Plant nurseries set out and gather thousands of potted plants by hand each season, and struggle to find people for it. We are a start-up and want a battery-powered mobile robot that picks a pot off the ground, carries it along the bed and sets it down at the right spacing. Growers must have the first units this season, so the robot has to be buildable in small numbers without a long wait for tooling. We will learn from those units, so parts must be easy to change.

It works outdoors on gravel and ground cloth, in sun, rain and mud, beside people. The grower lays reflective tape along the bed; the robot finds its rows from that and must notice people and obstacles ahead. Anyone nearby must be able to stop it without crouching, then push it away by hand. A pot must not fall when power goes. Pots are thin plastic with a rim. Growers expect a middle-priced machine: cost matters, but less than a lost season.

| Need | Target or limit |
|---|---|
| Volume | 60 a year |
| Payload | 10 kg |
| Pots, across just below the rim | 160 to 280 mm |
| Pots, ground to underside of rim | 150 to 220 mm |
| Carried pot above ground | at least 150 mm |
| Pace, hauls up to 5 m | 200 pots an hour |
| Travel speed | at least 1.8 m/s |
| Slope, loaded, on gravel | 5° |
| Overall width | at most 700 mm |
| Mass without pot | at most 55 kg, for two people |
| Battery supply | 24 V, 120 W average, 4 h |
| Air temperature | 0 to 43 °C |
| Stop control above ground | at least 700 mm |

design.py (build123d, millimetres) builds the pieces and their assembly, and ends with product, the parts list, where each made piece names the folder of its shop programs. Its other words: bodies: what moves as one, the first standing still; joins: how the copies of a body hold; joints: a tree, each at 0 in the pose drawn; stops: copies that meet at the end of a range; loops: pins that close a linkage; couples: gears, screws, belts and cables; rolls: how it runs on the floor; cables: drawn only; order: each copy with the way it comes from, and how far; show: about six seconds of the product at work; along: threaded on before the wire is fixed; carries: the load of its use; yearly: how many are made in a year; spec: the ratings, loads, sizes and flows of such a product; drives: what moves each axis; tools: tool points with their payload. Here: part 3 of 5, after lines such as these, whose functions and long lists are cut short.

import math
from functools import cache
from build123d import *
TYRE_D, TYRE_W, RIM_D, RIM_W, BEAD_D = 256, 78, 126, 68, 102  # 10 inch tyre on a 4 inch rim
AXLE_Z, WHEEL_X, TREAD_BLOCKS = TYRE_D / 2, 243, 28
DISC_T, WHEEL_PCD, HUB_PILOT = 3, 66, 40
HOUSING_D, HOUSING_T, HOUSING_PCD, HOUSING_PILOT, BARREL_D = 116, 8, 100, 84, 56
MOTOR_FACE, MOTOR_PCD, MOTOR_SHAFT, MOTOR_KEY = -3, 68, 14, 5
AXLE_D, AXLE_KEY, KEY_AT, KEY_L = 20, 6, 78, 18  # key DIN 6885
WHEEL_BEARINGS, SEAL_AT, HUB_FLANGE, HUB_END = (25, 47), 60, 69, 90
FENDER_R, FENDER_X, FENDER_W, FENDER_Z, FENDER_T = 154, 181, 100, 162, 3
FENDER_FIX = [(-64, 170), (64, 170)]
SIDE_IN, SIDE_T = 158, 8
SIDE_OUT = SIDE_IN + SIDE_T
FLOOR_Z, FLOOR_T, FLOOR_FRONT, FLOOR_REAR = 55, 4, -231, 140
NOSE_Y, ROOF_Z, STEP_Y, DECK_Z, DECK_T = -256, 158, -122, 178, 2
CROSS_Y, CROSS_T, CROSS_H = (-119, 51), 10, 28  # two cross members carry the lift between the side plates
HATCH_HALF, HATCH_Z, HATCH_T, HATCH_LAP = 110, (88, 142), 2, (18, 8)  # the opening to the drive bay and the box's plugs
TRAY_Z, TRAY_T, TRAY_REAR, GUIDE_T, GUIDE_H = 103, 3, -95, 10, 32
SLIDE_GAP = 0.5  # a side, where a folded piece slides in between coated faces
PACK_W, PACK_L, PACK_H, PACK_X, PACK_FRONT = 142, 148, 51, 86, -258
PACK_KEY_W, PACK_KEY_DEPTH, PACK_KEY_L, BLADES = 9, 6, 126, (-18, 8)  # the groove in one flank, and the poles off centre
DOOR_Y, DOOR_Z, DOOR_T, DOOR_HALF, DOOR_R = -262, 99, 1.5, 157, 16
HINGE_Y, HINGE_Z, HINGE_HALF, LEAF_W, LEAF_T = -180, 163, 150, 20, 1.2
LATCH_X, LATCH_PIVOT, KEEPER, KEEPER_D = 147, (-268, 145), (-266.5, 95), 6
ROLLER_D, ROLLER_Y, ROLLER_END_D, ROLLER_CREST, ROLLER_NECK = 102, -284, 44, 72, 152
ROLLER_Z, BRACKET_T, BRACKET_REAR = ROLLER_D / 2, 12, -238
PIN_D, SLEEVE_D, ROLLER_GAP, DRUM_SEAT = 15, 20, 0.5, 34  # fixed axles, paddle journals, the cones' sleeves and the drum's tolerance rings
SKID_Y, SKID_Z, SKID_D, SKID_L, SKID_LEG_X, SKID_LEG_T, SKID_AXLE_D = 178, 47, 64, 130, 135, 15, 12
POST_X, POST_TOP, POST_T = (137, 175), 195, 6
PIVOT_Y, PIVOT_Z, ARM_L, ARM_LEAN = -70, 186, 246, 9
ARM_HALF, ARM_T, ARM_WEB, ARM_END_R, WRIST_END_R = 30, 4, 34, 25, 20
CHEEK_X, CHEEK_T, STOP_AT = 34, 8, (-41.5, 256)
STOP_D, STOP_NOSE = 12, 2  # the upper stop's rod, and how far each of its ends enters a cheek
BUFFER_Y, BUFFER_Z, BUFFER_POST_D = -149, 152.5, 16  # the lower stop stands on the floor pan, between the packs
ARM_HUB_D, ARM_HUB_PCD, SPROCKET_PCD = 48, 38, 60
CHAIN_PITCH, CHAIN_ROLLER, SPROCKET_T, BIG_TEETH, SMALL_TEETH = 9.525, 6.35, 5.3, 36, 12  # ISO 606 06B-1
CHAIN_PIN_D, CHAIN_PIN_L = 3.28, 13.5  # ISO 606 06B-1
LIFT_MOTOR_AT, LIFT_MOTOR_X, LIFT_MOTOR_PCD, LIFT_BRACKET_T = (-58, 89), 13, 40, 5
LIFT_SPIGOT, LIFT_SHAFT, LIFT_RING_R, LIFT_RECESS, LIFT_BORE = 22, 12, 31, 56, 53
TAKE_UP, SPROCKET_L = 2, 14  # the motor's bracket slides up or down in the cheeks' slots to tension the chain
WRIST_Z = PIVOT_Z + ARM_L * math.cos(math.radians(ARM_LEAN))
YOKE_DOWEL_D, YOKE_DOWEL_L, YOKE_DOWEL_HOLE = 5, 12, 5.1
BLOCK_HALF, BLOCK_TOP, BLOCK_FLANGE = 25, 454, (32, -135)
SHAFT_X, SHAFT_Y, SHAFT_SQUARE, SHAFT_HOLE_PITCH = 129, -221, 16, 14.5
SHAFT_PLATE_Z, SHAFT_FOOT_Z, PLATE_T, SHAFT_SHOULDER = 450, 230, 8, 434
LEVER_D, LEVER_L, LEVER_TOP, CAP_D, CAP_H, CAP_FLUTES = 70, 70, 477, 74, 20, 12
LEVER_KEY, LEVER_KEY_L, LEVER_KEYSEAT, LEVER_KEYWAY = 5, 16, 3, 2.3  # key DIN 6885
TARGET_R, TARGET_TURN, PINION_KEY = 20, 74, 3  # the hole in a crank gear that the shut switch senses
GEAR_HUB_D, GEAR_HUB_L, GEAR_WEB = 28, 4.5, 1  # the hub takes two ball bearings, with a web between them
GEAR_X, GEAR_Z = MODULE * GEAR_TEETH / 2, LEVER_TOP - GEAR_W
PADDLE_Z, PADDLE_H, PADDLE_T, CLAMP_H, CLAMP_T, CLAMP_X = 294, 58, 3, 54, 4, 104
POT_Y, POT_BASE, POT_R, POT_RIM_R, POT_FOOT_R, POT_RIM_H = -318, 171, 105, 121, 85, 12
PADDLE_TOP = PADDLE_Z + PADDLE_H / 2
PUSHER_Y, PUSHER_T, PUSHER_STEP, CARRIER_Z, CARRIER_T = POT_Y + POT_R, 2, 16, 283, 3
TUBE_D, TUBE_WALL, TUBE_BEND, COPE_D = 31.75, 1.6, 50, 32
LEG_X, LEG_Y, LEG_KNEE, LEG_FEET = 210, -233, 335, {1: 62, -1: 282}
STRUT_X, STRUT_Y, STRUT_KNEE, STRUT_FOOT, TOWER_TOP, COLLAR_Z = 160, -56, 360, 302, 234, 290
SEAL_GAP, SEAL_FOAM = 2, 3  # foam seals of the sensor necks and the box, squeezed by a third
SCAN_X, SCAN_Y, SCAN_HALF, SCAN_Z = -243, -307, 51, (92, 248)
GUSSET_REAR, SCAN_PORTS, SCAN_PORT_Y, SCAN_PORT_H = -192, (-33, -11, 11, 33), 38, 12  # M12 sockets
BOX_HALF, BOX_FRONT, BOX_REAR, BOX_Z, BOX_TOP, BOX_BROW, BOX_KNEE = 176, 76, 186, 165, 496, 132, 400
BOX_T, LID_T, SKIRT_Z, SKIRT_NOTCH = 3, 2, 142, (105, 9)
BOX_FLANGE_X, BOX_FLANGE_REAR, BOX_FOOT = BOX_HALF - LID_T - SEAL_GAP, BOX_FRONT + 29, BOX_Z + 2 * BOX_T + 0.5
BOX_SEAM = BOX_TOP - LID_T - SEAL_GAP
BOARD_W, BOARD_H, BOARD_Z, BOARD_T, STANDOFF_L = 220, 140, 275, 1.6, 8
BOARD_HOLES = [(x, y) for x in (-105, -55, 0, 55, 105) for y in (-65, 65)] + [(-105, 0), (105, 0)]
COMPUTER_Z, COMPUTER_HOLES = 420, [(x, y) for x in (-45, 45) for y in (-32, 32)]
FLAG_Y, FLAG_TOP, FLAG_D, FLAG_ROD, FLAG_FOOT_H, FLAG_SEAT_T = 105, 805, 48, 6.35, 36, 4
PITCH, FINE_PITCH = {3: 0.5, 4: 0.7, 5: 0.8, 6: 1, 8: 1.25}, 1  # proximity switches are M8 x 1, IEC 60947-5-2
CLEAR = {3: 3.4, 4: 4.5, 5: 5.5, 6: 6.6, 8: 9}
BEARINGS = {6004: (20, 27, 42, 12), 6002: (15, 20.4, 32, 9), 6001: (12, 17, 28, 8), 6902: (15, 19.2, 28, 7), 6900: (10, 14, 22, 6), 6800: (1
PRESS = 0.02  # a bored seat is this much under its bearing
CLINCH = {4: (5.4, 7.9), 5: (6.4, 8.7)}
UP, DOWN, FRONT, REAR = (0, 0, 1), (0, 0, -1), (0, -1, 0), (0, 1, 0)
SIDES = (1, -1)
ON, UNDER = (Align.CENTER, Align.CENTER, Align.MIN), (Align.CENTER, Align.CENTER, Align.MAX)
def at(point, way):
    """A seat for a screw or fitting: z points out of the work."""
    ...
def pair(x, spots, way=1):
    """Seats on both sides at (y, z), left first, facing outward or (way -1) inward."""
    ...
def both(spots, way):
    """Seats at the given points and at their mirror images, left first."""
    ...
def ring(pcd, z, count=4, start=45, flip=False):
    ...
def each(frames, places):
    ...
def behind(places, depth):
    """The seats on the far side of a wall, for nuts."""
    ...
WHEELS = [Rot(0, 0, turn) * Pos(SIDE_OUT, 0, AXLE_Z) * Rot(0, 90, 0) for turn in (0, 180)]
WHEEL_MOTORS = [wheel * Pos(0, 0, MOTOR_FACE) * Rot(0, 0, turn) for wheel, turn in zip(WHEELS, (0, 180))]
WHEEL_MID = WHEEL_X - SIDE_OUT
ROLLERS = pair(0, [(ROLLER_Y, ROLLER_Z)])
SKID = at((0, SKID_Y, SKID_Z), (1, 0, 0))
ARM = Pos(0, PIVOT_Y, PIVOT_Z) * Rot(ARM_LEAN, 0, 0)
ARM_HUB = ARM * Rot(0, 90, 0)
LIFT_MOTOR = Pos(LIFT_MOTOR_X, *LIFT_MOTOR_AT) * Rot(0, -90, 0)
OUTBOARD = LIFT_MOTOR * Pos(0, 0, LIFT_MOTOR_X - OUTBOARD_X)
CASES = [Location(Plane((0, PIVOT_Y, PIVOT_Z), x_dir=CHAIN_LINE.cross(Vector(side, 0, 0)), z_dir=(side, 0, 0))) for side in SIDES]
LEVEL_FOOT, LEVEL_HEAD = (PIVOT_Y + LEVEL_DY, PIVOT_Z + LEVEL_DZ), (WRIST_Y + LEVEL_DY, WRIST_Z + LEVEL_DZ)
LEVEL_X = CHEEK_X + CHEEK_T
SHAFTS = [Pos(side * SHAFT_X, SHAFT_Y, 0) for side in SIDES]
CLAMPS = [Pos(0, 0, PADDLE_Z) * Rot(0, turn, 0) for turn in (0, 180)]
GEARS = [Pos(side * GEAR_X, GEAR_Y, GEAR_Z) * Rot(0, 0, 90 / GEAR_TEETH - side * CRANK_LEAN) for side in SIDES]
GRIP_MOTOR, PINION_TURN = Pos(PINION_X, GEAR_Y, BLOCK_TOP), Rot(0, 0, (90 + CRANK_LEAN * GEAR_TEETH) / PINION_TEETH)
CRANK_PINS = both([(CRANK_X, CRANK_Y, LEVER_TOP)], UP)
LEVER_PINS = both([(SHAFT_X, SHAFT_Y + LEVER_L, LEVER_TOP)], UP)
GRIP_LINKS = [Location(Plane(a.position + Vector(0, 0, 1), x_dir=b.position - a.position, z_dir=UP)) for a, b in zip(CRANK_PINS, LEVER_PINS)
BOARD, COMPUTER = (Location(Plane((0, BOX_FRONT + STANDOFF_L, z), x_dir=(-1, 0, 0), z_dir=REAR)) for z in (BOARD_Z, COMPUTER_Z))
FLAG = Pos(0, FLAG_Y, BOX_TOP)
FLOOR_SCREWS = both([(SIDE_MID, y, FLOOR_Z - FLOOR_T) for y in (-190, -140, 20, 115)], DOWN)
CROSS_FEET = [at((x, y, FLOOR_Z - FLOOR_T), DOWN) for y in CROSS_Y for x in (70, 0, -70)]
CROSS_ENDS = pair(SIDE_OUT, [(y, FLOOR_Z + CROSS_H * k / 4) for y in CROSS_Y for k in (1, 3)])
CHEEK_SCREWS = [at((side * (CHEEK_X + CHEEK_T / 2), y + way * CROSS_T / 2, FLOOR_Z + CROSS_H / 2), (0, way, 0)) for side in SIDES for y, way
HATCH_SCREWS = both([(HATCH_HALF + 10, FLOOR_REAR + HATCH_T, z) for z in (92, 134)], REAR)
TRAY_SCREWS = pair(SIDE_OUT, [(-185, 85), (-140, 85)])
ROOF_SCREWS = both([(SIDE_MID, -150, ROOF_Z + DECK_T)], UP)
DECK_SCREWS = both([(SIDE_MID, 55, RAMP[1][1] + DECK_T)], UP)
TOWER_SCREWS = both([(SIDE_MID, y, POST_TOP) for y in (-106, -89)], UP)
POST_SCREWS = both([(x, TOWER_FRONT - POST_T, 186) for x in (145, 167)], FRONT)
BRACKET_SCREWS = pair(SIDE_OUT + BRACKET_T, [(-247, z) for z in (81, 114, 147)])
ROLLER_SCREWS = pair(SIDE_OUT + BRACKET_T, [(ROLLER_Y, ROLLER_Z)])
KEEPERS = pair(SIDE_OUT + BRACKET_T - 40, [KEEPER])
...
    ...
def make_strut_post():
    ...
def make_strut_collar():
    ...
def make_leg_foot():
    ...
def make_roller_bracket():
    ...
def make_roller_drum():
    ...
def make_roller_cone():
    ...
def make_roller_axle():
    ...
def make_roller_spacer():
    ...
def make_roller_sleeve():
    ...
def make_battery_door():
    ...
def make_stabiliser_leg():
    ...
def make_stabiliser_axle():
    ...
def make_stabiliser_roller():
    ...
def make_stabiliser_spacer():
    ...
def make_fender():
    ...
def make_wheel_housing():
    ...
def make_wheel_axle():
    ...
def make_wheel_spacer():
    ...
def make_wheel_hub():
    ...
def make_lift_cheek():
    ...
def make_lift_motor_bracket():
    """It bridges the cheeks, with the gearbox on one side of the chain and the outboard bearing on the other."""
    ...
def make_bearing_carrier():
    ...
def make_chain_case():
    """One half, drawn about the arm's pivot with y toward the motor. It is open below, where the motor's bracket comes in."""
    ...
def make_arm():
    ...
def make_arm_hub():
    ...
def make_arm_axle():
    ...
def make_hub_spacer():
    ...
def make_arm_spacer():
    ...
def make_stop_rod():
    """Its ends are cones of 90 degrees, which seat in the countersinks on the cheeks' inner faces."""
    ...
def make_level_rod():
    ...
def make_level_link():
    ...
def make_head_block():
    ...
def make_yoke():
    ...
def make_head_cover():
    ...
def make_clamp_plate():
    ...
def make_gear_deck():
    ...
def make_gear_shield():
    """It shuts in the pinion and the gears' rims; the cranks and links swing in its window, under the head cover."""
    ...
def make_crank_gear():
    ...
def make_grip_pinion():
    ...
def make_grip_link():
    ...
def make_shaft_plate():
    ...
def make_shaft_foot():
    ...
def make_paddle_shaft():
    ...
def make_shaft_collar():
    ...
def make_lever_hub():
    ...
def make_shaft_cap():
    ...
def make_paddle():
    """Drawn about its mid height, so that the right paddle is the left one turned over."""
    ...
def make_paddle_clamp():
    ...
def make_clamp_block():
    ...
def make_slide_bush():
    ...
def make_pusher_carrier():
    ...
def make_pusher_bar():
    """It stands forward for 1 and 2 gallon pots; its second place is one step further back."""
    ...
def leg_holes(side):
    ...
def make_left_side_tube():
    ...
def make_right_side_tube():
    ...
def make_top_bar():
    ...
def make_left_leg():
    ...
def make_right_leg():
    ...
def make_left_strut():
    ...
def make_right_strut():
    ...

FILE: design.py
# ---------------------------------------------------------------- electronics box and flag

def make_box_base():
    t, floor = BOX_T, BOX_Z + BOX_T
    wall, ear, post, ears = BOX_FLANGE_X - 2 * t, BOX_HALF + SLIDE_GAP - t, (BOX_FOOT, BOX_SEAM), (BOX_FRONT + 34, BOX_REAR - 6)
    with BuildPart() as part:
        with BuildSketch(Plane.YZ):
            strip([(BOX_FRONT, BOX_SEAM), (BOX_FRONT, BOX_Z), (BOX_REAR + 3, BOX_Z), (BOX_REAR + 3, SKIRT_Z)], t, t)
        extrude(amount=wall - 1, both=True)
        block((-wall, wall), (BOX_FRONT, BOX_FRONT + t), post)
        block((-ear, ear), (BOX_FRONT + 2 * t + 2, BOX_REAR - 2), (BOX_Z, floor))
        for side in SIDES:
            fold((side * wall, BOX_FRONT + 2 * t, post[0]), (side * wall, BOX_FRONT + 2 * t, post[1]), FRONT, (side, 0, 0), t)
            block((side * (wall + t), side * BOX_FLANGE_X), (BOX_FRONT + 2 * t, BOX_FLANGE_REAR), post)
            fold((side * ear, ears[0], floor + t), (side * ear, ears[1], floor + t), DOWN, (side, 0, 0), t)
            with BuildSketch(Plane.YZ.offset(side * (ear + t))):
                outline([(ears[0], floor + t), (ears[1], floor + t), (ears[1] - 10, 236, 6), (ears[0], 236, 6)])
            extrude(amount=side * t)
        with BuildSketch(Plane.XZ.offset(-BOX_REAR - 3)):
            half, depth = SKIRT_NOTCH
            outline([(-half - 4, SKIRT_Z), (-half, SKIRT_Z + depth, 3), (half, SKIRT_Z + depth, 3), (half + 4, SKIRT_Z)])
        extrude(amount=-t, mode=Mode.SUBTRACT)
        drill(BOX_SCREWS, CLEAR[5], 0, t)
        drill(POWER_PORTS, POWER_PORT[0] + 0.3, 0, t)
        drill(SIGNAL_PORTS, SIGNAL_PORT[0] + 0.3, 0, t)
        drill(behind(STANDOFFS, 0), 4.2, 0, t)
        drill(LID_SCREWS, CLINCH[4][0], LID_T + SEAL_GAP, LID_T + SEAL_GAP + t)
        drill(EAR_SCREWS, CLEAR[4], 0, t)
    return part.part


def make_box_cover():  # the slits between its sides and its top are filled with seam sealer after coating, which isn't drawn
    t, edge, foot = LID_T, BOX_HALF - 2 * LID_T, BOX_FOOT
    knee = BOX_KNEE - 4
    with BuildPart() as part:
        with BuildSketch(Plane.YZ):
            strip([(BOX_REAR, foot), (BOX_REAR, BOX_KNEE), (BOX_BROW, BOX_TOP), (BOX_FRONT, BOX_TOP)], t, t)
        extrude(amount=BOX_HALF - t - 0.6, both=True)
        for side in SIDES:
            block((side * edge, side * BOX_HALF), (BOX_REAR - t, BOX_REAR), (foot, knee), Mode.SUBTRACT)
            block((side * (edge - 2), side * BOX_HALF), (BOX_REAR - t, BOX_REAR), (knee - 3, knee), Mode.SUBTRACT)  # bend relief
            fold((side * edge, BOX_REAR - 2 * t, foot), (side * edge, BOX_REAR - 2 * t, knee - 3), REAR, (side, 0, 0), t)
            with BuildSketch(Plane.YZ.offset(side * BOX_HALF)):
                outline([(BOX_REAR - 2 * t, foot), (BOX_REAR - 2 * t, knee - 3), (BOX_REAR - 5, BOX_KNEE + 6), (BOX_BROW - 1, BOX_TOP - 1, 3), (BOX_FRONT, BOX_TOP - 1, 2), (BOX_FRONT, foot, 2)])
            extrude(amount=-side * t)
        drill(LID_SCREWS, CLEAR[4], 0, t)
        drill(EAR_SCREWS, CLINCH[4][0], BOX_T, BOX_T + SLIDE_GAP + t)
        drill([SELECTOR, *BUTTONS, LAMP, ANTENNA, BEEPER], 16.3, 0, t)
        drill([FLAG], 12.3, 0, t)
        drill(behind(SCREEN_STUDS, 0), 3, 0, t)
        with BuildSketch(Plane(SCREEN)):
            RectangleRounded(62, 44, 3)
        extrude(amount=-t, mode=Mode.SUBTRACT)
    return part.part


def make_drive_board():  # it gets a conformal coat once it is tested
    with BuildPart() as part:
        with BuildSketch():
            Rectangle(BOARD_W, BOARD_H)
        extrude(amount=BOARD_T)
        drill([Pos(x, y, BOARD_T) for x, y in BOARD_HOLES], 3.2, 0, BOARD_T)
    return part.part


def make_flag_seat():
    with BuildPart() as part:
        Cylinder(FLAG_D / 2 + 3, FLAG_SEAT_T, align=ON)
        drill([Pos(0, 0, FLAG_SEAT_T)], 12, 0, FLAG_SEAT_T)
    return part.part


def make_flag_foot():
    with BuildPart() as part:
        lathe([(20.3, 0), (FLAG_D, 0, 1), (FLAG_D, FLAG_FOOT_H - 6, 0, 4), (18, FLAG_FOOT_H), (FLAG_ROD + 0.3, FLAG_FOOT_H, 0.5), (FLAG_ROD + 0.3, 10), (0, 10), (0, 5), (20.3, 5)])
    return part.part


def make_flag_top():
    with BuildPart() as part:
        lathe([(FLAG_ROD + 0.3, -22), (11, -22), (22, -7, 0, 8), (FLAG_D, -3, 0, 1), (FLAG_D, 0, 0, 1), (0, 0), (0, -6), (FLAG_ROD + 0.3, -6)])
    return part.part


# ---------------------------------------------------------------- standard parts

@cache
def screw(kind, size, length):
    """ISO 4762 cap, ISO 7380 button, ISO 10642 countersunk, ISO 4017 hexagon or ISO 4026 set screw."""
    tip, key = [(0, -length), (size, -length, min(0.12 * size, 0.6))], {3: 2.5, 4: 3, 5: 4, 6: 5, 8: 6}[size]
    with BuildPart() as part:
        if kind == "ISO4762":
            head = {3: 5.5, 4: 7, 5: 8.5, 6: 10, 8: 13}[size]
            lathe(tip + [(size, 0), (head, 0), (head, size, 0.1 * size), (0, size)])
            hexagon(key, 0.45 * size, size, Mode.SUBTRACT)
        elif kind == "ISO7380":
            head, high = {3: 5.7, 4: 7.6, 5: 9.5, 6: 10.5, 8: 14}[size], 0.55 * size
            lathe(tip + [(size, 0), (head, 0), (head, 0.15 * high), (0.9 * head, 0.4 * high), (0.9 * size, high), (0, high)])
            hexagon(0.62 * size, 0.3 * high, high, Mode.SUBTRACT)
        elif kind == "ISO10642":
            lathe(tip + [(size, -0.62 * size), (2.24 * size, 0), (0, 0)])
            hexagon(0.62 * size, -0.4 * size, 0, Mode.SUBTRACT)
        elif kind == "ISO4017":
            lathe(tip + [(size, 0), (0, 0)])
            hexagon({6: 10, 8: 13}[size], 0, {6: 4, 8: 5.3}[size])
        else:
            lathe(tip + [(size, 0), (0, 0)])
            hexagon(size / 2, -size / 2, 0, Mode.SUBTRACT)
    return part.part


@cache
def turned(*profile):
    """A bought part that is round."""
    with BuildPart() as part:
        lathe(profile)
    return part.part


def washer(bore, diameter, thickness):
    return turned((bore, 0), (diameter, 0), (diameter, thickness), (bore, thickness))


def tapping_screw(size, length):
    head = round(1.9 * size, 1)
    return turned((0, -length), (0.2 * size, -length), (size, 0.8 * size - length), (size, 0), (head, 0), (head, 0.48 * size), (0.65 * head, 0.83 * size), (0, 0.83 * size))


def inner_ring(number):
    bore, shoulder, _, width = BEARINGS[number]
    return washer(bore, shoulder, width)


def outer_ring(number):
    _, shoulder, outside, width = BEARINGS[number]
    return turned((shoulder + 0.6, 0), (outside, 0, 0.3), (outside, width, 0.3), (shoulder + 0.6, width))


def clinch_nut(size):
    shank, body = CLINCH[size]
    return turned((size, -0.9), (shank, -0.9), (shank, 0), (body, 0), (body, 2), (size, 2))


def stud(size, length):
    return turned((0, 0), (size, 0), (size, length, 0.12 * size), (0, length))


def bush(bore):
    """A dry flanged bush: the flange, 1 thick, lies on z = 0."""
    return turned((bore + 0.03, 0), (bore + 7, 0), (bore + 7, 1), (bore + 2, 1), (bore + 2, 1 + ARM_T, 0.3), (bore + 0.03, 1 + ARM_T))


@cache
def nut(size, across_flats, height):
    with BuildPart() as part:
        hexagon(across_flats, 0, height)
        drill([Pos(0, 0, height)], size, 0, height)
    return part.part


def make_paddle_nut():
    """ISO 10511 M4, with its nylon ring."""
    with BuildPart() as part:
        add(nut(4, 7, 3.2))
        lathe([(4, 3.2), (6.6, 3.2), (6.6, 5, 0.5), (4, 5)])
    return part.part


@cache
def shoulder_screw(shoulder, size):
    """A low-head shoulder screw; the shoulder stands on z = 0."""
    top = ARM_T + 1.5
    with BuildPart() as part:
        lathe([(0, -8), (size, -8, 0.6), (size, 0), (shoulder - 0.03, 0), (shoulder - 0.03, top), (shoulder + 5, top), (shoulder + 5, top + 3.5, 0.5), (0, top + 3.5)])
        hexagon(0.6 * size, top + 0.5, top + 3.5, Mode.SUBTRACT)
    return part.part


def make_gear_pin():
    """An ultra-low-head shoulder screw. Its head clamps both inner rings on the gear deck, which is z = 0."""
    bore, shoulder, _, width = BEARINGS[6900]
    top = GEAR_BEARINGS[1] + width
    with BuildPart() as part:
        lathe([(0, 0.5 - PLATE_T), (8, 0.5 - PLATE_T, 0.6), (8, top - 12), (bore - 0.02, top - 12, 0.3), (bore - 0.02, top), (shoulder, top), (shoulder, top + 2, 0.3), (0, top + 2)])
        hexagon(5, top - 2, top + 2, Mode.SUBTRACT)
    return part.part


def key(width, length):
    """DIN 6885 A, along Z, with its underside on x = 0."""
    with BuildPart() as part:
        with BuildSketch(Plane.YZ):
            SlotOverall(length, width, rotation=90)
        extrude(amount=width)
    return part.part


def thread(size, start, end, male=False, pitch=None):
    return {"male": male, "d": size, "pitch": pitch or PITCH[size], "from": list(start), "to": list(end)}


def threads(places, size, start, length, pitch=None):
    return [thread(size, (p * Pos(0, 0, -start)).position, (p * Pos(0, 0, -start - length)).position, pitch=pitch) for p in places]


def panel_socket(hole, mate):
    """It goes in from inside the box, pigtail and all, and takes a lock nut outside. Its seal, key and contacts aren't drawn"""
    flange = -BOX_T - 3
    return turned((0, -15), (hole - 4, -15), (hole - 4, flange), (hole + 4, flange), (hole + 4, -BOX_T), (hole, -BOX_T), (hole, PORT_H, 0.6), (mate, PORT_H), (mate, 1), (0, 1))


def lead_plug(mate):
    """The plug on a lead's end; its shoulder seats on z = 0."""
    return turned((0, -7), (mate, -7, 0.6), (mate, 0), (mate + 3, 0), (mate + 3, 12, 0.5), (mate + 1, 12), (mate - 2, PLUG_L), (0, PLUG_L))


def port_threads(hole, mate):
    return [thread(hole, (0, 0, 0), (0, 0, PORT_H), True, 1.5), thread(mate, (0, 0, PORT_H), (0, 0, 1), pitch=FINE_PITCH)]


def grommet(hole):
    return turned((hole - 3.5, -SIDE_T), (hole, -SIDE_T, 0.6), (hole, 0), (hole + 3, 0), (hole + 3, 1.5), (hole - 3.5, 1.5, 0, 1))


def panel_part(*head):
    """A button, lamp or sounder for a hole of 16: its thread takes a lock nut, and its plug lies behind."""
    return turned((0, -24), (13, -24), (13, -10), (16, -10), (16, 0), *head)


# ---------------------------------------------------------------- bought units

def make_tyre():  # the tread's blocks are even diamonds
    half, bead, radius = TYRE_W / 2, RIM_W / 2 - 2, TYRE_D / 2
    side = [(BEAD_D, bead), (RIM_D + 2, bead), (RIM_D + 10, half - 3, 0, 4), (184, half + 1, 0, 60), (TYRE_D - 8, half - 4, 0, 15)]
    air = [(RIM_D - 6, bead - 8), (RIM_D + 20, half - 12, 0, 10), (TYRE_D - 26, half - 11, 0, 16)]
    mirrored = lambda half_profile: [(d, -z, *rest) for d, z, *rest in half_profile[::-1]]
    with BuildPart() as part:
        lathe(side + [(TYRE_D + 2, 0, 0, 120)] + mirrored(side) + [(BEAD_D, 8 - bead)] + mirrored(air)[::-1] + air[::-1] + [(BEAD_D, bead - 8)])
        Cylinder(radius, TYRE_W + 2, mode=Mode.INTERSECT)
        with BuildSketch(Plane.YZ.offset(radius - 7)) as groove:
            with GridLocations(1, 28, 1, 3):
                for lean in SIDES:
                    Rectangle(2.8, 34, rotation=45 * lean)
        cutter = extrude(groove.sketch, 10, mode=Mode.PRIVATE)
        with PolarLocations(0, TREAD_BLOCKS):
            add(cutter, mode=Mode.SUBTRACT)
    return part.part


def make_rim():
    half = RIM_W / 2
    with BuildPart() as part:
        lathe([(HUB_PILOT + 0.2, 0), (BEAD_D - 4, 0), (BEAD_D - 4, -half, 0, 3), (RIM_D, -half), (RIM_D, 2 - half), (BEAD_D, 2 - half), (BEAD_D, half - 2), (RIM_D, half - 2),
               (RIM_D, half + 3, 0, 1.5), (RIM_D - 8, half + 3, 0, 1.5), (RIM_D - 12, half), (BEAD_D - 4, half, 0, 5), (BEAD_D - 8, DISC_T, 0, 6), (HUB_PILOT + 0.2, DISC_T)])
        drill(ring(WHEEL_PCD, DISC_T), CLEAR[6], 0, DISC_T)
        boss([at((35, 0, 30), (-1, 0, 1))], 7.7, 0, 19)  # the inner tube's valve
    return part.part


def planetary_case(gearbox, motor, encoder, spigot, shaft, screws, grip, plug):
    """Gearbox, motor can and encoder cap, each (diameter, length), behind the face at z = 0."""
    (d1, l1), (d2, l2), (d3, l3) = gearbox, motor, encoder
    with BuildPart() as part:
        lathe([(shaft + 0.2, 2), (spigot, 2, 0.5), (spigot, 0), (d1, 0, 1), (d1, -l1, 2), (d2, -l1), (d2, -l1 - l2, 2), (d3, -l1 - l2), (d3, -l1 - l2 - l3, 2),
               (0, -l1 - l2 - l3), (0, -20), (shaft + 0.2, -20)])
        boss([plug], 14, 0, 12)
        tap(screws, 5, grip, 11)
    return part.part


def keyed_shaft(diameter, length, width, start, end):
    with BuildPart() as part:
        lathe([(0, -19.9), (diameter, -19.9), (diameter, length, 0.6), (0, length)])
        block((0, diameter / 2 + 0.4 * width), (-width / 2, width / 2), (start, end))
    return part.part


WHEEL_MOTOR_HOLES = [Pos(0, 0, -MOTOR_FACE) * p for p in MOTOR_SCREWS]


def make_wheel_motor():
    return planetary_case((80, 52), (64, 82), (46, 14), BEARINGS[6004][2] - 0.08, MOTOR_SHAFT, WHEEL_MOTOR_HOLES, HOUSING_T - MOTOR_FACE, WHEEL_PLUG)


def make_lift_motor():  # its cap holds the brake and the encoder
    return planetary_case((54, 52), (52, 70), (48, 22), LIFT_SPIGOT, LIFT_SHAFT, LIFT_MOTOR_SCREWS, LIFT_BRACKET_T, LIFT_PLUG)


def make_grip_motor():
    with BuildPart() as part:
        with BuildSketch():
            with Locations((0, -4)):
                RectangleRounded(47, 56, 5)
        extrude(amount=-40)
        can = [at((20, -12, -21), (-1, 0, 0))]
        boss(can, 38, 0, 56)
        boss(can, 30, 56, 68)
        boss([GRIP_PLUG], 14, 0, 12)
        drill([Pos()], 10.2, 0, 20)
        tap(GRIP_MOTOR_SCREWS, 4, PLATE_T, 10)
    return part.part


def pitch_radius(teeth):
    return CHAIN_PITCH / 2 / math.sin(math.pi / teeth)


def sprocket_plate(teeth):
    radius = pitch_radius(teeth)
    with BuildSketch(Plane.XY.offset(-SPROCKET_T / 2)) as plate:
        Circle(radius + 2.4)
        with PolarLocations(radius, teeth):
            Circle(CHAIN_ROLLER / 2 + 0.02, mode=Mode.SUBTRACT)
            Polygon((-0.5, -3.1), (3, -4.2), (3, 4.2), (-0.5, 3.1), align=None, mode=Mode.SUBTRACT)
    return plate.sketch


def make_large_sprocket():
    with BuildPart() as part:
        extrude(sprocket_plate(BIG_TEETH), SPROCKET_T)
        Cylinder(ARM_HUB_D / 2 + 0.05, SPROCKET_T, mode=Mode.SUBTRACT)
        drill(SPROCKET_SCREWS, CLEAR[5], 0, SPROCKET_T)
    return part.part


SPROCKET_SET = at((0, 12, 7), REAR)


def make_small_sprocket():
    with BuildPart() as part:
        extrude(sprocket_plate(SMALL_TEETH), SPROCKET_T)
        Cylinder(12, SPROCKET_L - SPROCKET_T / 2, align=ON)
        Cylinder(6.01, 2 * SPROCKET_L, mode=Mode.SUBTRACT)
        block((0, 7.8), (-2, 2), (-SPROCKET_T, SPROCKET_L), Mode.SUBTRACT)
        drill([SPROCKET_SET], 4, 0, 8)
    return part.part


SMALL_SPROCKET = LIFT_MOTOR * Pos(0, 0, LIFT_MOTOR_X)


def make_chain():
    wheels = [(Vector(PIVOT_Y, PIVOT_Z), BIG_TEETH, ARM_HUB), (Vector(*LIFT_MOTOR_AT), SMALL_TEETH, SMALL_SPROCKET)]
    (big, r1), (small, r2) = ((centre, pitch_radius(teeth)) for centre, teeth, _ in wheels)
    way, wrap = (small - big).normalized(), math.degrees(math.acos((r1 - r2) / (small - big).length))
    seated = []
    for (centre, teeth, place), hand in zip(wheels, (-1, 1)):
        gaps = [Vector(*tuple((place * p).position)[1:]) for p in ring(2 * pitch_radius(teeth), 0, teeth, 0)]
        turn = lambda p: math.degrees(math.atan2((way * hand).cross(p - centre).Z, (way * hand).dot(p - centre)))
        seated.append(sorted((p for p in gaps if abs(turn(p)) < (wrap if hand > 0 else 180 - wrap) + 180 / teeth), key=turn))
    rollers = seated[0] + seated[1]
    for a, b in ((seated[0][-1], seated[1][0]), (seated[1][-1], seated[0][0])):
        links = round((b - a).length / CHAIN_PITCH)
        rollers += [a + (b - a) * (k / links) for k in range(1, links)]
    with BuildPart() as part:
        for side in SIDES:
            with BuildSketch(Plane.YZ.offset(side * 2.9)):
                for grow, mode in ((4.1, Mode.ADD), (-4.1, Mode.SUBTRACT)):
                    ends = [[centre + way.rotate(Axis.Z, a) * (r + grow) for a in turns] for centre, r, turns in ((big, r1, (wrap, 180, -wrap)), (small, r2, (-wrap, 0, wrap)))]
                    loop = [Edge.make_three_point_arc(*ends[0]), Edge.make_line(ends[0][2], ends[1][0]), Edge.make_three_point_arc(*ends[1]), Edge.make_line(ends[1][2], ends[0][0])]
                    add(Face(Wire(loop)), mode=mode)
            extrude(amount=side * 2.6)
        boss([at((3, p.X, p.Y), (1, 0, 0)) for p in rollers], CHAIN_ROLLER, 0, 6)
        boss([at((CHAIN_PIN_L / 2, p.X, p.Y), (1, 0, 0)) for p in rollers], CHAIN_PIN_D, 0, CHAIN_PIN_L)
    return part.part


def make_battery_pack():
    """Drawn from its contact end. Its groove faces the guide between the bays, so the second pack goes in upside down."""
    with BuildPart() as part:
        Box(PACK_W, PACK_H, PACK_L, align=ON)
        fillet(part.edges().filter_by(Axis.Z), 4)
        ends = part.edges().group_by(Axis.Z)
        chamfer(ends[0] + ends[-1], 3.5)
        block((-40, 40), (-9, 9), (PACK_L - 12, PACK_L), Mode.SUBTRACT)
        block((-PACK_W / 2, PACK_KEY_DEPTH - PACK_W / 2), (-PACK_KEY_W / 2, PACK_KEY_W / 2), (0, PACK_KEY_L), Mode.SUBTRACT)
        for x in BLADES:
            block((x - 1, x + 1), (-6, 6), (0, 10), Mode.SUBTRACT)
    return part.part

CONTACT_T = TRAY_REAR - TRAY_T - PACK_FRONT - PACK_L
CONTACT_HOLES = [CONTACTS[0].inverse() * p for p in CONTACT_SCREWS[:2]]


def make_contact_block():
    with BuildPart() as part:
        Box(64, 28, CONTACT_T, align=ON)
        for x in BLADES:
            block((x - 1, x + 1), (-5.5, 5.5), (CONTACT_T, CONTACT_T + 9))
        tap(CONTACT_HOLES, 4, TRAY_T, 8)
    return part.part


def hinge_leaf(fixed):
    """A stainless piano hinge about X. Its door knuckles are rolled tight on the pin, and stop at 50 degrees."""
    way, under, knuckles = (1 if fixed else -1), ROOF_Z + DECK_T - HINGE_Z, 9
    step = 2 * HINGE_HALF / knuckles
    with BuildPart() as part:
        block((-HINGE_HALF, HINGE_HALF), (way * 3.3, way * LEAF_W), (under, under + LEAF_T))
        for k in range(0 if fixed else 1, knuckles, 2):
            with BuildSketch(Plane.YZ.offset(k * step - HINGE_HALF + 0.1)):
                Circle(3)
                outline([(0, under), (way * 3.3, under), (way * 3.3, under + LEAF_T), (0, 0)])
                if not fixed:
                    outline([(0, 0), (4.92, 3.06), (2.4, 3.8), (0, 2.9)])
                    Circle(1.19, mode=Mode.SUBTRACT)
            extrude(amount=step - 0.2)
        if fixed:
            Cylinder(1.2, 2 * HINGE_HALF - 1, rotation=(0, 90, 0))
            drill([Pos(0, -HINGE_Y, -HINGE_Z) * p for p in HINGE_SCREWS], CLEAR[4], 0, LEAF_T)
    return part.part


LATCH_HOLES = [Pos(-LATCH_X, -LATCH_PIVOT[0], -LATCH_PIVOT[1]) * p for p in LATCH_SCREWS[:2]]


def make_latch_base():
    back = DOOR_Y - LATCH_PIVOT[0]
    with BuildPart() as part:
        block((-9, 9), (back - 3, back), (-38, 6))
        block((-6, 6), (-2, back), (-38, -33))
        for side in SIDES:
            block((side * 7.2, side * 9), (-5, back), (-20, 6))
        Cylinder(1.5, 18, rotation=(0, 90, 0))
        drill(LATCH_HOLES, 3, DOOR_T, DOOR_T + 3)
    return part.part


def make_latch_lever():
    hook = KEEPER[1] - KEEPER_D / 2 - 0.6 - LATCH_PIVOT[1]
    with BuildPart() as part:
        with BuildSketch(Plane.YZ):
            outline([(0, 5.23), (-7, 4, 2), (-7, -19, 1), (-5, -20), (-5, -32), (-7, -34), (-7, -42), (-5, -44), (-5, hook - 2.4, 2), (4, hook - 2.4, 1), (4, hook), (-2, hook), (-2, -4), (2.4, -2), (2.4, 1.2)])
            Circle(1.55, mode=Mode.SUBTRACT)
        extrude(amount=7, both=True)
    return part.part


SCANNER = Pos(SCAN_X, SCAN_Y, 0)
SCANNER_HOLES = [SCANNER.inverse() * p for p in SCANNER_SCREWS]
SCANNER_PORTS = [Pos(x, SCAN_PORT_Y, SCAN_Z[1] + SCAN_PORT_H) for x in SCAN_PORTS]


def make_scanner():
    low, high = SCAN_Z
    with BuildPart() as part:
        with BuildSketch(Plane.XY.offset(156)):
            outline([(-SCAN_HALF, -SCAN_HALF, SCAN_HALF), (SCAN_HALF, -SCAN_HALF, SCAN_HALF), (SCAN_HALF, 54, 4), (-SCAN_HALF, 54, 4)])
        extrude(amount=high - 156)
        lathe([(0, low), (80, low, 3), (82, 110), (84, 110), (84, 113), (70, 142), (72, 142), (72, 147), (66, 147), (66, 156), (0, 156)])
        boss([Pos(side * 32, -30, 156) for side in SIDES], 6, 0, 3)  # the heads of its own screws
        boss(SCANNER_PORTS, 14, 0, SCAN_PORT_H)
        drill(SCANNER_PORTS[2:], SIGNAL_PORT[1], 0, 8)  # Ethernet and power; the other two are capped
        tap(SCANNER_HOLES, 5, 3, 8)
    return part.part


def make_screen():
    with BuildPart() as part:
        with BuildSketch(Plane.XY.offset(-LID_T)):
            RectangleRounded(86, 50, 3)
        extrude(amount=-2)
        with BuildSketch(Plane.XY.offset(-0.5)):
            RectangleRounded(61, 43, 3)
        extrude(amount=-14)
        drill([Pos(x, y, 0) for x in (-38, 38) for y in (-20, 20)], CLEAR[3], 0, 5)
    return part.part


def make_selector():
    with BuildPart() as part:
        add(panel_part((20, 0), (20, 3), (0, 3)))
        with BuildSketch(Plane.XY.offset(3)):
            RegularPolygon(17, 6)
            fillet(vertices(), 5)
        extrude(amount=15)
    return part.part


def make_computer():
    with BuildPart() as part:
        Box(100, 74, BOARD_T, align=ON)
        block((-20, 20), (-12, 24), (BOARD_T, 14))
        block((-36, -20), (-37, -16), (BOARD_T, 15))
        block((-10, 34), (-36, -28), (BOARD_T, 10))
        block((29, 50), (-10, 6), (BOARD_T, 15))  # Ethernet
        drill([Pos(x, y, BOARD_T) for x, y in COMPUTER_HOLES], 3.2, 0, BOARD_T)
    return part.part


def make_hall_switch():
    with BuildPart() as part:
        lathe([(0, -24), (12, -24), (12, FLAG_SEAT_T - 0.2), (0, FLAG_SEAT_T - 0.2)])
        hexagon(17, -LID_T - 4, -LID_T)
    return part.part


def pad(width, height, thickness):
    with BuildPart() as part:
        with BuildSketch():
            RectangleRounded(width, height, 4)
        extrude(amount=thickness)
    return part.part


def make_top_seal():
    """It lies on the top edge of the base's wall and flanges."""
    with BuildPart() as part:
        with BuildSketch(Plane.XY.offset(BOX_SEAM)):
            strip([(-BOX_FLANGE_X, BOX_FLANGE_REAR), (-BOX_FLANGE_X, BOX_FRONT), (BOX_FLANGE_X, BOX_FRONT), (BOX_FLANGE_X, BOX_FLANGE_REAR)], BOX_T, BOX_T)
        extrude(amount=SEAL_FOAM)
    return part.part


def make_side_seal():
    """It lies on the left flange, from the foot seal up to the cover's top."""
    with BuildPart() as part:
        block((BOX_FLANGE_X, BOX_FLANGE_X + SEAL_FOAM), (BOX_FRONT + 2 * BOX_T, BOX_FLANGE_REAR - 3), (BOX_FOOT + 2, BOX_TOP - LID_T))
        drill(LID_SCREWS[:2], 6, 0, LID_T + SEAL_GAP)
    return part.part


def make_foot_seal():
    """It runs round the floor under the cover's edge and the flanges' feet, and shuts the bends' reliefs."""
    edge = BOX_HALF - 1
    with BuildPart() as part:
        with BuildSketch(Plane.XY.offset(BOX_Z + BOX_T)):
            strip([(edge, BOX_FRONT), (edge, BOX_REAR + 2), (-edge, BOX_REAR + 2), (-edge, BOX_FRONT)], 10, 0)
        extrude(amount=5.5)
        drill(BOX_SCREWS, 9, -6, 0)
    return part.part


def make_sleeve():
    with BuildPart() as part:
        with Locations((LEG_X, LEG_Y, 87)):
            add(washer(TUBE_D, TUBE_D + 0.8, 189))
        seat, diameter, depth = leg_holes(1)[-1]
        drill([seat], diameter, -1, depth)
    return part.part


POT_BAND, POT_WALL, SOIL_TOP = 276, 1.5, PADDLE_TOP + 2
POT_INSIDE = [(2 * (POT_R - POT_WALL), SOIL_TOP), (2 * (POT_R - POT_WALL) - 12, POT_BAND), (2 * (POT_FOOT_R - POT_WALL), POT_BASE + POT_WALL, 0, 5), (0, POT_BASE + POT_WALL)]


def make_pot():  # without its plant
    rim = PADDLE_TOP + POT_RIM_H
    with BuildPart() as part:
        lathe([(0, POT_BASE), (2 * POT_FOOT_R, POT_BASE, 0, 6), (2 * POT_FOOT_R + 3, POT_BASE + 10), (2 * POT_FOOT_R + 4.5, POT_BASE + 11), (2 * POT_R - 12, POT_BAND), (2 * POT_R - 9, POT_BAND + 1),
               (2 * POT_R - 8, POT_BAND + 7), (2 * POT_R - 6, POT_BAND + 8), (2 * POT_R, PADDLE_TOP), (2 * POT_RIM_R, PADDLE_TOP),
               (2 * POT_RIM_R, rim, 0, 6), (2 * POT_R, rim, 0, 4), *POT_INSIDE])
    return part.part

# ---------------------------------------------------------------- assembly

def copies(piece, places):
    return [place * piece for place in places]


def along(places, *stations):
    return [place * Pos(0, 0, z) for place in places for z in stations]


HINGE = Pos(0, HINGE_Y, HINGE_Z)
LATCHES = [Pos(side * LATCH_X, *LATCH_PIVOT) for side in SIDES]
PACKS = along(CONTACTS, CONTACT_T)
LEVEL_LINKS = [Location(Plane(foot.position + Vector(side, 0, 0), x_dir=head.position - foot.position, z_dir=(side, 0, 0))) for foot, head, side in zip(LEVEL_FEET, LEVEL_HEADS, SIDES)]
ARM_BEARINGS = along([ARM_HUB], ARM_HALF - ARM_T - BEARINGS[6902][3], ARM_T - ARM_HALF)
ROLLER_BEARINGS = along(ROLLERS, ROLLER_CREST - BEARINGS[6002][3])
PIVOT_PINS = LEVEL_FEET + LEVEL_HEADS + WRISTS
LINK_PINS = CRANK_PINS + LEVER_PINS
PINION = GRIP_MOTOR * Pos(0, 0, GEAR_Z - BLOCK_TOP) * PINION_TURN
SLIDES = along(SHAFTS, PADDLE_Z + CLAMP_H / 2)
PLUNGERS = both([(SHAFT_X, SHAFT_Y - 21, PADDLE_Z)], FRONT)
BRIDGES = [BOARD * Pos(SOCKETS[name][0], BRIDGE_Y, BOX_T - STANDOFF_L) for name in MOTORS]
PANEL_PARTS = [SELECTOR, *BUTTONS, LAMP, ANTENNA, BEEPER]
STUDS = each(CLAMPS, PADDLE_STUDS)
SIGNAL_PLUGS = along(SIGNAL_PORTS, PORT_H) + each([SCANNER], SCANNER_PORTS[2:])
SET_DOWN = math.degrees(math.acos((WRIST_Z - PIVOT_Z - POT_BASE) / ARM_L)) - ARM_LEAN  # the lift's angle at which this pot stands on the floor
ROD_L = FLAG_TOP - 6 - BOX_TOP - FLAG_SEAT_T - 10

if __name__ == "__main__":
    assembly = Compound(children=[
        make_floor_pan(),  # Floor pan-1
        make_left_side_plate(),  # Left side plate-1
        make_right_side_plate(),  # Right side plate-1
        *copies(screw("ISO4762", 5, 16), FLOOR_SCREWS + CROSS_FEET),  # Floor screw
        *copies(make_cross_member(), [Pos(0, y - CROSS_Y[0], 0) for y in CROSS_Y]),  # Cross member
        *copies(screw("ISO7380", 5, 16), CROSS_ENDS),  # Cross member screw
        *copies(screw("ISO7380", 5, 20), CHEEK_SCREWS),  # Lift screw
        make_service_hatch(),  # Service hatch-1
        *copies(screw("ISO7380", 5, 10), HATCH_SCREWS),  # Hatch screw
        *copies(clinch_nut(5), behind(HATCH_SCREWS, HATCH_T + FLOOR_T)),  # Hatch nut
        make_leg_foot(),  # Leg foot-1
        *copies(screw("ISO10642", 5, 20), FOOT_SCREWS + MAST_SCREWS),  # Side screw
        *copies(screw("ISO10642", 6, 25), GUSSET_SCREWS),  # Gusset screw
        make_battery_tray(),  # Battery tray-1
        *copies(screw("ISO7380", 5, 16), TRAY_SCREWS),  # Tray screw
        *copies(clinch_nut(5), behind(TRAY_SCREWS, SIDE_T + SLIDE_GAP + TRAY_T)),  # Tray nut
        make_pack_guide(),  # Pack guide-1
        *copies(screw("ISO4762", 4, 16), GUIDE_SCREWS),  # Guide screw
        *copies(clinch_nut(4), behind(GUIDE_SCREWS, GUIDE_T + TRAY_T)),  # Guide nut
        *copies(make_contact_block(), CONTACTS),  # Contact block
        *copies(screw("ISO7380", 4, 10), CONTACT_SCREWS),  # Contact screw
        *copies(make_battery_pack(), PACKS),  # Battery pack
        make_battery_roof(),  # Battery roof-1
        make_deck(),  # Deck-1
        *copies(screw("ISO7380", 4, 10), ROOF_SCREWS + DECK_SCREWS),  # Deck screw
        *copies(clinch_nut(4), behind(HINGE_SCREWS, LEAF_T + DECK_T)),  # Roof nut
        Pos(0, BUFFER_Y, (FLOOR_Z + BUFFER_Z) / 2) * make_buffer_post(),  # Buffer post-1
        BUFFER_FOOT * screw("ISO7380", 6, 16),  # Buffer post screw-1
        BUFFER * turned((0, -10), (6, -10), (6, 0), (20, 0), (20, 12, 0, 3), (0, 12)),  # Arm buffer-1
        make_battery_door(),  # Battery door-1
        Pos(0, DOOR_Y + DOOR_T, 140) * Rot(-90, 0, 0) * pad(240, 10, 3.5),  # Door pad-1
        HINGE * hinge_leaf(True),  # Hinge leaf-1
        HINGE * hinge_leaf(False),  # Door leaf-1
        *copies(screw("ISO7380", 4, 6), HINGE_SCREWS),  # Hinge screw
        *copies(make_latch_base(), LATCHES),  # Latch base
        *copies(make_latch_lever(), LATCHES),  # Latch lever
        *copies(screw("ISO7380", 3, 5), LATCH_SCREWS),  # Latch screw
        *copies(turned((0, 0), (KEEPER_D, 0, 0.6), (KEEPER_D, 40, 0.6), (0, 40)), KEEPERS),  # Keeper pin
        *copies(make_roller_bracket(), [Pos(), Pos(-2 * SIDE_OUT - BRACKET_T, 0, 0)]),  # Roller bracket
        *copies(screw("ISO7380", 6, 20), BRACKET_SCREWS),  # Bracket screw
        ROLLERS[0] * make_roller_drum(),  # Roller drum-1
        *copies(make_roller_cone(), ROLLERS),  # Roller cone
        ROLLERS[0] * make_roller_axle(),  # Roller axle-1
        ROLLERS[0] * Pos(0, 0, BEARINGS[6002][3] - ROLLER_CREST) * make_roller_spacer(),  # Roller spacer-1
        *copies(make_roller_sleeve(), along(ROLLERS, ROLLER_CREST)),  # Roller sleeve
        *copies(washer(BEARINGS[6002][2] - PRESS, DRUM_SEAT + PRESS, BEARINGS[6002][3]), ROLLER_BEARINGS),  # Tolerance ring
        *copies(inner_ring(6002), ROLLER_BEARINGS),  # Roller bearing inner ring
        *copies(outer_ring(6002), ROLLER_BEARINGS),  # Roller bearing outer ring
        *copies(washer(8.4, 30, 2.5), ROLLER_SCREWS),  # Roller washer
        *copies(screw("ISO7380", 8, 25), along(ROLLER_SCREWS, 2.5)),  # Roller screw
        *copies(make_stabiliser_leg(), [Pos(), Pos(-2 * SKID_LEG_X - SKID_LEG_T, 0, 0)]),  # Stabiliser leg
        *copies(screw("ISO4762", 5, 16), SKID_LEG_SCREWS),  # Stabiliser leg screw
        SKID * make_stabiliser_axle(),  # Stabiliser axle-1
        SKID * make_stabiliser_roller(),  # Stabiliser roller-1
        *copies(make_stabiliser_spacer(), pair(SKID_L / 2 + 0.5, [(SKID_Y, SKID_Z)])),  # Stabiliser spacer
        *copies(screw("ISO4762", 6, 25), SKID_SCREWS),  # Stabiliser screw
        make_left_strut_tower(),  # Left strut tower-1
        make_right_strut_tower(),  # Right strut tower-1
        *copies(washer(5.3, 15, 2), TOWER_SCREWS),  # Tower washer
        *copies(screw("ISO4762", 5, 30), along(TOWER_SCREWS, 2)),  # Tower screw
        *copies(make_corner_post(), [Pos(), Pos(-sum(POST_X), 0, 0)]),  # Corner post
        *copies(screw("ISO4762", 4, 16), POST_SCREWS),  # Post screw
        *copies(make_strut_post(), both([(STRUT_X, STRUT_Y, TOWER_TOP)], UP)),  # Strut post
        *copies(make_strut_collar(), [Pos(side * STRUT_X, STRUT_Y, COLLAR_Z) * Rot(0, 0, 45 * side - 45) for side in SIDES]),  # Strut collar
        *copies(screw("ISO4762", 6, 25), POST_ENDS),  # Strut post screw
        *copies(make_fender(), along(WHEELS, FENDER_X - SIDE_OUT)),  # Fender
        *copies(washer(5.3, 10, FENDER_X - SIDE_OUT), pair(SIDE_OUT, FENDER_FIX)),  # Fender spacer
        *copies(washer(5.3, 10, 0.5), FENDER_SCREWS),  # Fender washer
        *copies(screw("ISO7380", 5, 25), along(FENDER_SCREWS, 0.5)),  # Fender screw
        *copies(make_wheel_housing(), WHEELS),  # Wheel housing
        *copies(screw("ISO4762", 6, 16), each(WHEELS, HOUSING_SCREWS)),  # Housing screw
        *copies(make_wheel_motor(), WHEEL_MOTORS),  # Wheel motor
        *copies(keyed_shaft(MOTOR_SHAFT, 23, MOTOR_KEY, 6, 21), along(WHEELS, MOTOR_FACE)),  # Wheel motor shaft
        *copies(screw("ISO4762", 5, 20), each(WHEELS, MOTOR_SCREWS)),  # Wheel motor screw
        *copies(make_wheel_axle(), WHEELS),  # Wheel axle
        *copies(inner_ring(6004), along(WHEELS, *WHEEL_BEARINGS)),  # Wheel bearing inner ring
        *copies(outer_ring(6004), along(WHEELS, *WHEEL_BEARINGS)),  # Wheel bearing outer ring
        *copies(make_wheel_spacer(), along(WHEELS, WHEEL_BEARINGS[0] + BEARINGS[6004][3])),  # Wheel spacer
        *copies(washer(20.1, 26, 1), along(WHEELS, SEAL_AT - 1)),  # Wheel shim
        *copies(turned((38, 0), (42, 0), (42, 7), (30, 7), (30, 5), (38, 5)), along(WHEELS, SEAL_AT)),  # Wheel seal
        *copies(key(AXLE_KEY, KEY_L), [wheel * Pos(AXLE_D / 2 - 3.5, 0, KEY_AT) for wheel in WHEELS]),  # Wheel key
        *copies(make_wheel_hub(), WHEELS),  # Wheel hub
        *copies(washer(8.4, 30, 2.5), along(WHEELS, HUB_END)),  # Axle washer
        *copies(screw("ISO4017", 8, 20), along(WHEELS, HUB_END + 2.5)),  # Axle bolt
        *copies(make_tyre(), along(WHEELS, WHEEL_MID)),  # Tyre
        *copies(make_rim(), along(WHEELS, WHEEL_MID)),  # Rim
        *copies(screw("ISO4017", 6, 12), each(WHEELS, WHEEL_BOLTS)),  # Wheel bolt
        make_lift_motor_bracket(),  # Lift motor bracket-1
        *copies(washer(6.4, 12, 1.6), LIFT_LUG_SCREWS),  # Lug washer
        *copies(screw("ISO4762", 6, 20), along(LIFT_LUG_SCREWS, 1.6)),  # Lug screw
        OUTBOARD * make_bearing_carrier(),  # Bearing carrier-1
        OUTBOARD * inner_ring(6001),  # Outboard bearing inner ring-1
        OUTBOARD * outer_ring(6001),  # Outboard bearing outer ring-1
        OUTBOARD_SET * Pos(0, 0, 5 - LIFT_RING_R + LIFT_BORE / 2 - 0.03) * screw("ISO4026", 5, 5),  # Carrier set screw-1
        LIFT_MOTOR * make_lift_motor(),  # Lift motor-1
        LIFT_MOTOR * keyed_shaft(LIFT_SHAFT - 0.02, 35, 4, 10.5, 24),  # Lift motor shaft-1
        *copies(screw("ISO10642", 5, 12), each([LIFT_MOTOR], LIFT_MOTOR_SCREWS)),  # Lift motor screw
        SMALL_SPROCKET * make_small_sprocket(),  # Small sprocket-1
        SMALL_SPROCKET * SPROCKET_SET * screw("ISO4026", 4, 6),  # Sprocket set screw-1
        ARM_HUB * make_large_sprocket(),  # Large sprocket-1
        *copies(screw("ISO7380", 5, 12), each([ARM_HUB], SPROCKET_SCREWS)),  # Sprocket screw
        make_chain(),  # Chain-1
        *copies(make_chain_case(), CASES),  # Chain case
        *copies(tapping_screw(2.9, 16), each(CASES, CASE_SCREWS)),  # Case screw
        *copies(make_lift_cheek(), [Pos(), Pos(-2 * CHEEK_X - CHEEK_T, 0, 0)]),  # Lift cheek
        ARM * make_arm(),  # Arm-1
        ARM_HUB * make_arm_hub(),  # Arm hub-1
        *copies(screw("ISO7380", 5, 12), each([ARM_HUB], ARM_SCREWS)),  # Arm screw
        *copies(inner_ring(6902), ARM_BEARINGS),  # Arm bearing inner ring
        *copies(outer_ring(6902), ARM_BEARINGS),  # Arm bearing outer ring
        ARM_HUB * make_arm_axle(),  # Arm axle-1
        ARM_HUB * Pos(0, 0, BEARINGS[6902][3] + ARM_T - ARM_HALF) * make_hub_spacer(),  # Hub spacer-1
        *copies(make_arm_spacer(), pair(ARM_HALF - ARM_T, [(PIVOT_Y, PIVOT_Z)])),  # Arm spacer
        *copies(washer(6.4, 22, 3), PIVOT_ENDS),  # Pivot washer
        *copies(screw("ISO7380", 6, 16), along(PIVOT_ENDS, 3)),  # Pivot screw
        at((0, *STOP_AT), (1, 0, 0)) * make_stop_rod(),  # Stop rod-1
        *copies(screw("ISO10642", 5, 16), STOP_SCREWS),  # Stop screw
        at((1 - CHEEK_X, *STOP_AT), (1, 0, 0)) * washer(STOP_D, 20, 2 * CHEEK_X - 2),  # Stop buffer-1
        HOME_SWITCH * turned((0, 0), (8, 0), (8, 28), (5, 30), (0, 30)),  # Home switch-1
        ARM * Pos(0, -ARM_WEB, ARM_L - 58) * Rot(90, 0, 0) * pad(42, 50, 4),  # Arm pad-1
        *copies(grommet(WAY_D), GROMMETS),  # Grommet
        *copies(grommet(WIDE_WAY_D), WIDE_GROMMETS),  # Wide grommet
        *copies(make_level_link(), LEVEL_LINKS),  # Level link
        at((0, *LEVEL_HEAD), (1, 0, 0)) * make_level_rod(),  # Level rod-1
        ROD_SCREW * screw("ISO4026", 6, 6),  # Rod set screw-1
        *copies(bush(10), PIVOT_PINS),  # Pivot bush
        *copies(shoulder_screw(10, 8), PIVOT_PINS),  # Pivot pin
        make_head_block(),  # Head block-1
        make_yoke(),  # Yoke-1
        *copies(turned((0, 0), (YOKE_DOWEL_D, 0, 0.5), (YOKE_DOWEL_D, YOKE_DOWEL_L, 0.5), (0, YOKE_DOWEL_L)), along(YOKE_DOWELS, -YOKE_DOWEL_L - 1)),  # Yoke dowel
        YOKE_FIX * screw("ISO10642", 5, 16),  # Yoke fixing screw-1
        make_head_cover(),  # Head cover-1
        make_clamp_plate(),  # Clamp plate-1
        *copies(screw("ISO4762", 5, 16), HEAD_SCREWS),  # Head screw
        *copies(screw("ISO4762", 5, 8), COVER_SCREWS),  # Cover screw
        make_gear_deck(),  # Gear deck-1
        *copies(screw("ISO10642", 4, 16), GEAR_DECK_SCREWS + each([GRIP_MOTOR], GRIP_MOTOR_SCREWS)),  # Gear deck screw
        GRIP_MOTOR * make_grip_motor(),  # Grip motor-1
        GRIP_MOTOR * PINION_TURN * keyed_shaft(10, 22.5, PINION_KEY, 6, 21),  # Grip motor shaft-1
        PINION * make_grip_pinion(),  # Grip pinion-1
        PINION * PINION_SET * screw("ISO4026", 4, 5),  # Pinion set screw-1
        *copies(make_crank_gear(), GEARS),  # Crank gear
        *copies(inner_ring(6900), along(GEAR_PINS, *GEAR_BEARINGS)),  # Gear bearing inner ring
        *copies(outer_ring(6900), along(GEAR_PINS, *GEAR_BEARINGS)),  # Gear bearing outer ring
        *copies(washer(8.1, 14, GEAR_SHIM), GEAR_PINS),  # Gear shim
        *copies(washer(10.1, 14, GEAR_WEB), along(GEAR_PINS, GEAR_BEARINGS[1] - GEAR_WEB)),  # Bearing shim
        *copies(make_gear_pin(), GEAR_PINS),  # Gear pin
        make_gear_shield(),  # Gear shield-1
        *copies(screw("ISO7380", 3, 25), SHIELD_SCREWS),  # Shield screw
        SHUT_SWITCH * turned((0, 0), (8, 0), (8, 28), (5, 30), (0, 30)),  # Shut switch-1
        *copies(nut(8, 13, 4), [HOME_SWITCH * Pos(0, 0, LEVEL_X + HOME_SWITCH.position.X), SHUT_SWITCH * Pos(0, 0, SHUT_SWITCH.position.Z - BLOCK_TOP)]),  # Switch nut
        *copies(make_grip_link(), GRIP_LINKS),  # Grip link
        *copies(bush(6), LINK_PINS),  # Link bush
        *copies(shoulder_screw(6, 5), LINK_PINS),  # Link pin
        *copies(make_shaft_plate(), SHAFTS),  # Shaft plate

        *copies(make_shaft_foot(), [Pos(), Pos(0, 0, 2 * SHAFT_FOOT_Z + PLATE_T) * Rot(0, 180, 0)]),  # Shaft foot
        *copies(screw("ISO4762", 5, 16), SHAFT_PLATE_SCREWS + SHAFT_FOOT_SCREWS),  # Yoke screw
        *copies(inner_ring(6902), along(SHAFTS, SHAFT_PLATE_Z + 1)),  # Upper bearing inner ring
        *copies(outer_ring(6902), along(SHAFTS, SHAFT_PLATE_Z + 1)),  # Upper bearing outer ring
        *copies(inner_ring(6800), along(SHAFTS, SHAFT_FOOT_Z + 2)),  # Lower bearing inner ring
        *copies(outer_ring(6800), along(SHAFTS, SHAFT_FOOT_Z + 2)),  # Lower bearing outer ring
        *copies(make_paddle_shaft(), SHAFTS),  # Paddle shaft
        *copies(make_shaft_collar(), along(SHAFTS, SHAFT_SHOULDER)),  # Shaft collar
        *copies(washer(15.1, 19, 1), along(SHAFTS, SHAFT_PLATE_Z + PLATE_T)),  # Lever shim
        *copies(key(LEVER_KEY, LEVER_KEY_L), [shaft * Pos(PIN_D / 2 - LEVER_KEYSEAT, 0, GEAR_Z) for shaft in SHAFTS]),  # Lever key
        *copies(make_lever_hub(), SHAFTS),  # Lever hub
        *copies(make_shaft_cap(), along(SHAFTS, LEVER_TOP)),  # Shaft cap
        *copies(screw("ISO4762", 6, 25), along(SHAFTS, LEVER_TOP + CAP_H - 7)),  # Cap screw
        *copies(make_paddle(), CLAMPS),  # Paddle
        *copies(make_paddle_clamp(), CLAMPS),  # Paddle clamp
        *copies(stud(4, 12), STUDS),  # Paddle stud
        *copies(make_paddle_nut(), along(STUDS, PADDLE_T + CLAMP_T)),  # Paddle nut
        *copies(make_clamp_block(), along(SHAFTS, PADDLE_Z)),  # Clamp block
        *copies(turned((0, -20), (6, -20, 0.6), (6, -12), (8, -12), (8, 0), (14, 0), (14, 4), (24, 4), (24, 13, 0, 2), (5, 13), (5, 14), (0, 14)), PLUNGERS),  # Height knob
        *copies(make_slide_bush(), SLIDES),  # Slide bush
        *copies(screw("ISO4026", 4, 5), [slide * at((13, 0, 8), (1, 0, 0)) for slide in SLIDES]),  # Bush set screw
        make_pusher_carrier(),  # Pusher carrier-1
        *copies(screw("ISO7380", 4, 8), CARRIER_SCREWS),  # Carrier screw
        make_pusher_bar(),  # Pusher bar-1
        *copies(turned((0, -8), (5, -8, 0.5), (5, 0), (10, 0), (10, 5), (18, 5), (18, 13, 1), (0, 13)), PUSHER_KNOBS),  # Pusher knob
        *copies(clinch_nut(5), behind(PUSHER_SEATS, PUSHER_T + CARRIER_T)),  # Carrier nut
        make_left_side_tube(),  # Left side tube-1
        make_right_side_tube(),  # Right side tube-1
        make_top_bar(),  # Top bar-1
        make_left_leg(),  # Left leg-1
        make_right_leg(),  # Right leg-1
        make_left_strut(),  # Left strut-1
        make_right_strut(),  # Right strut-1
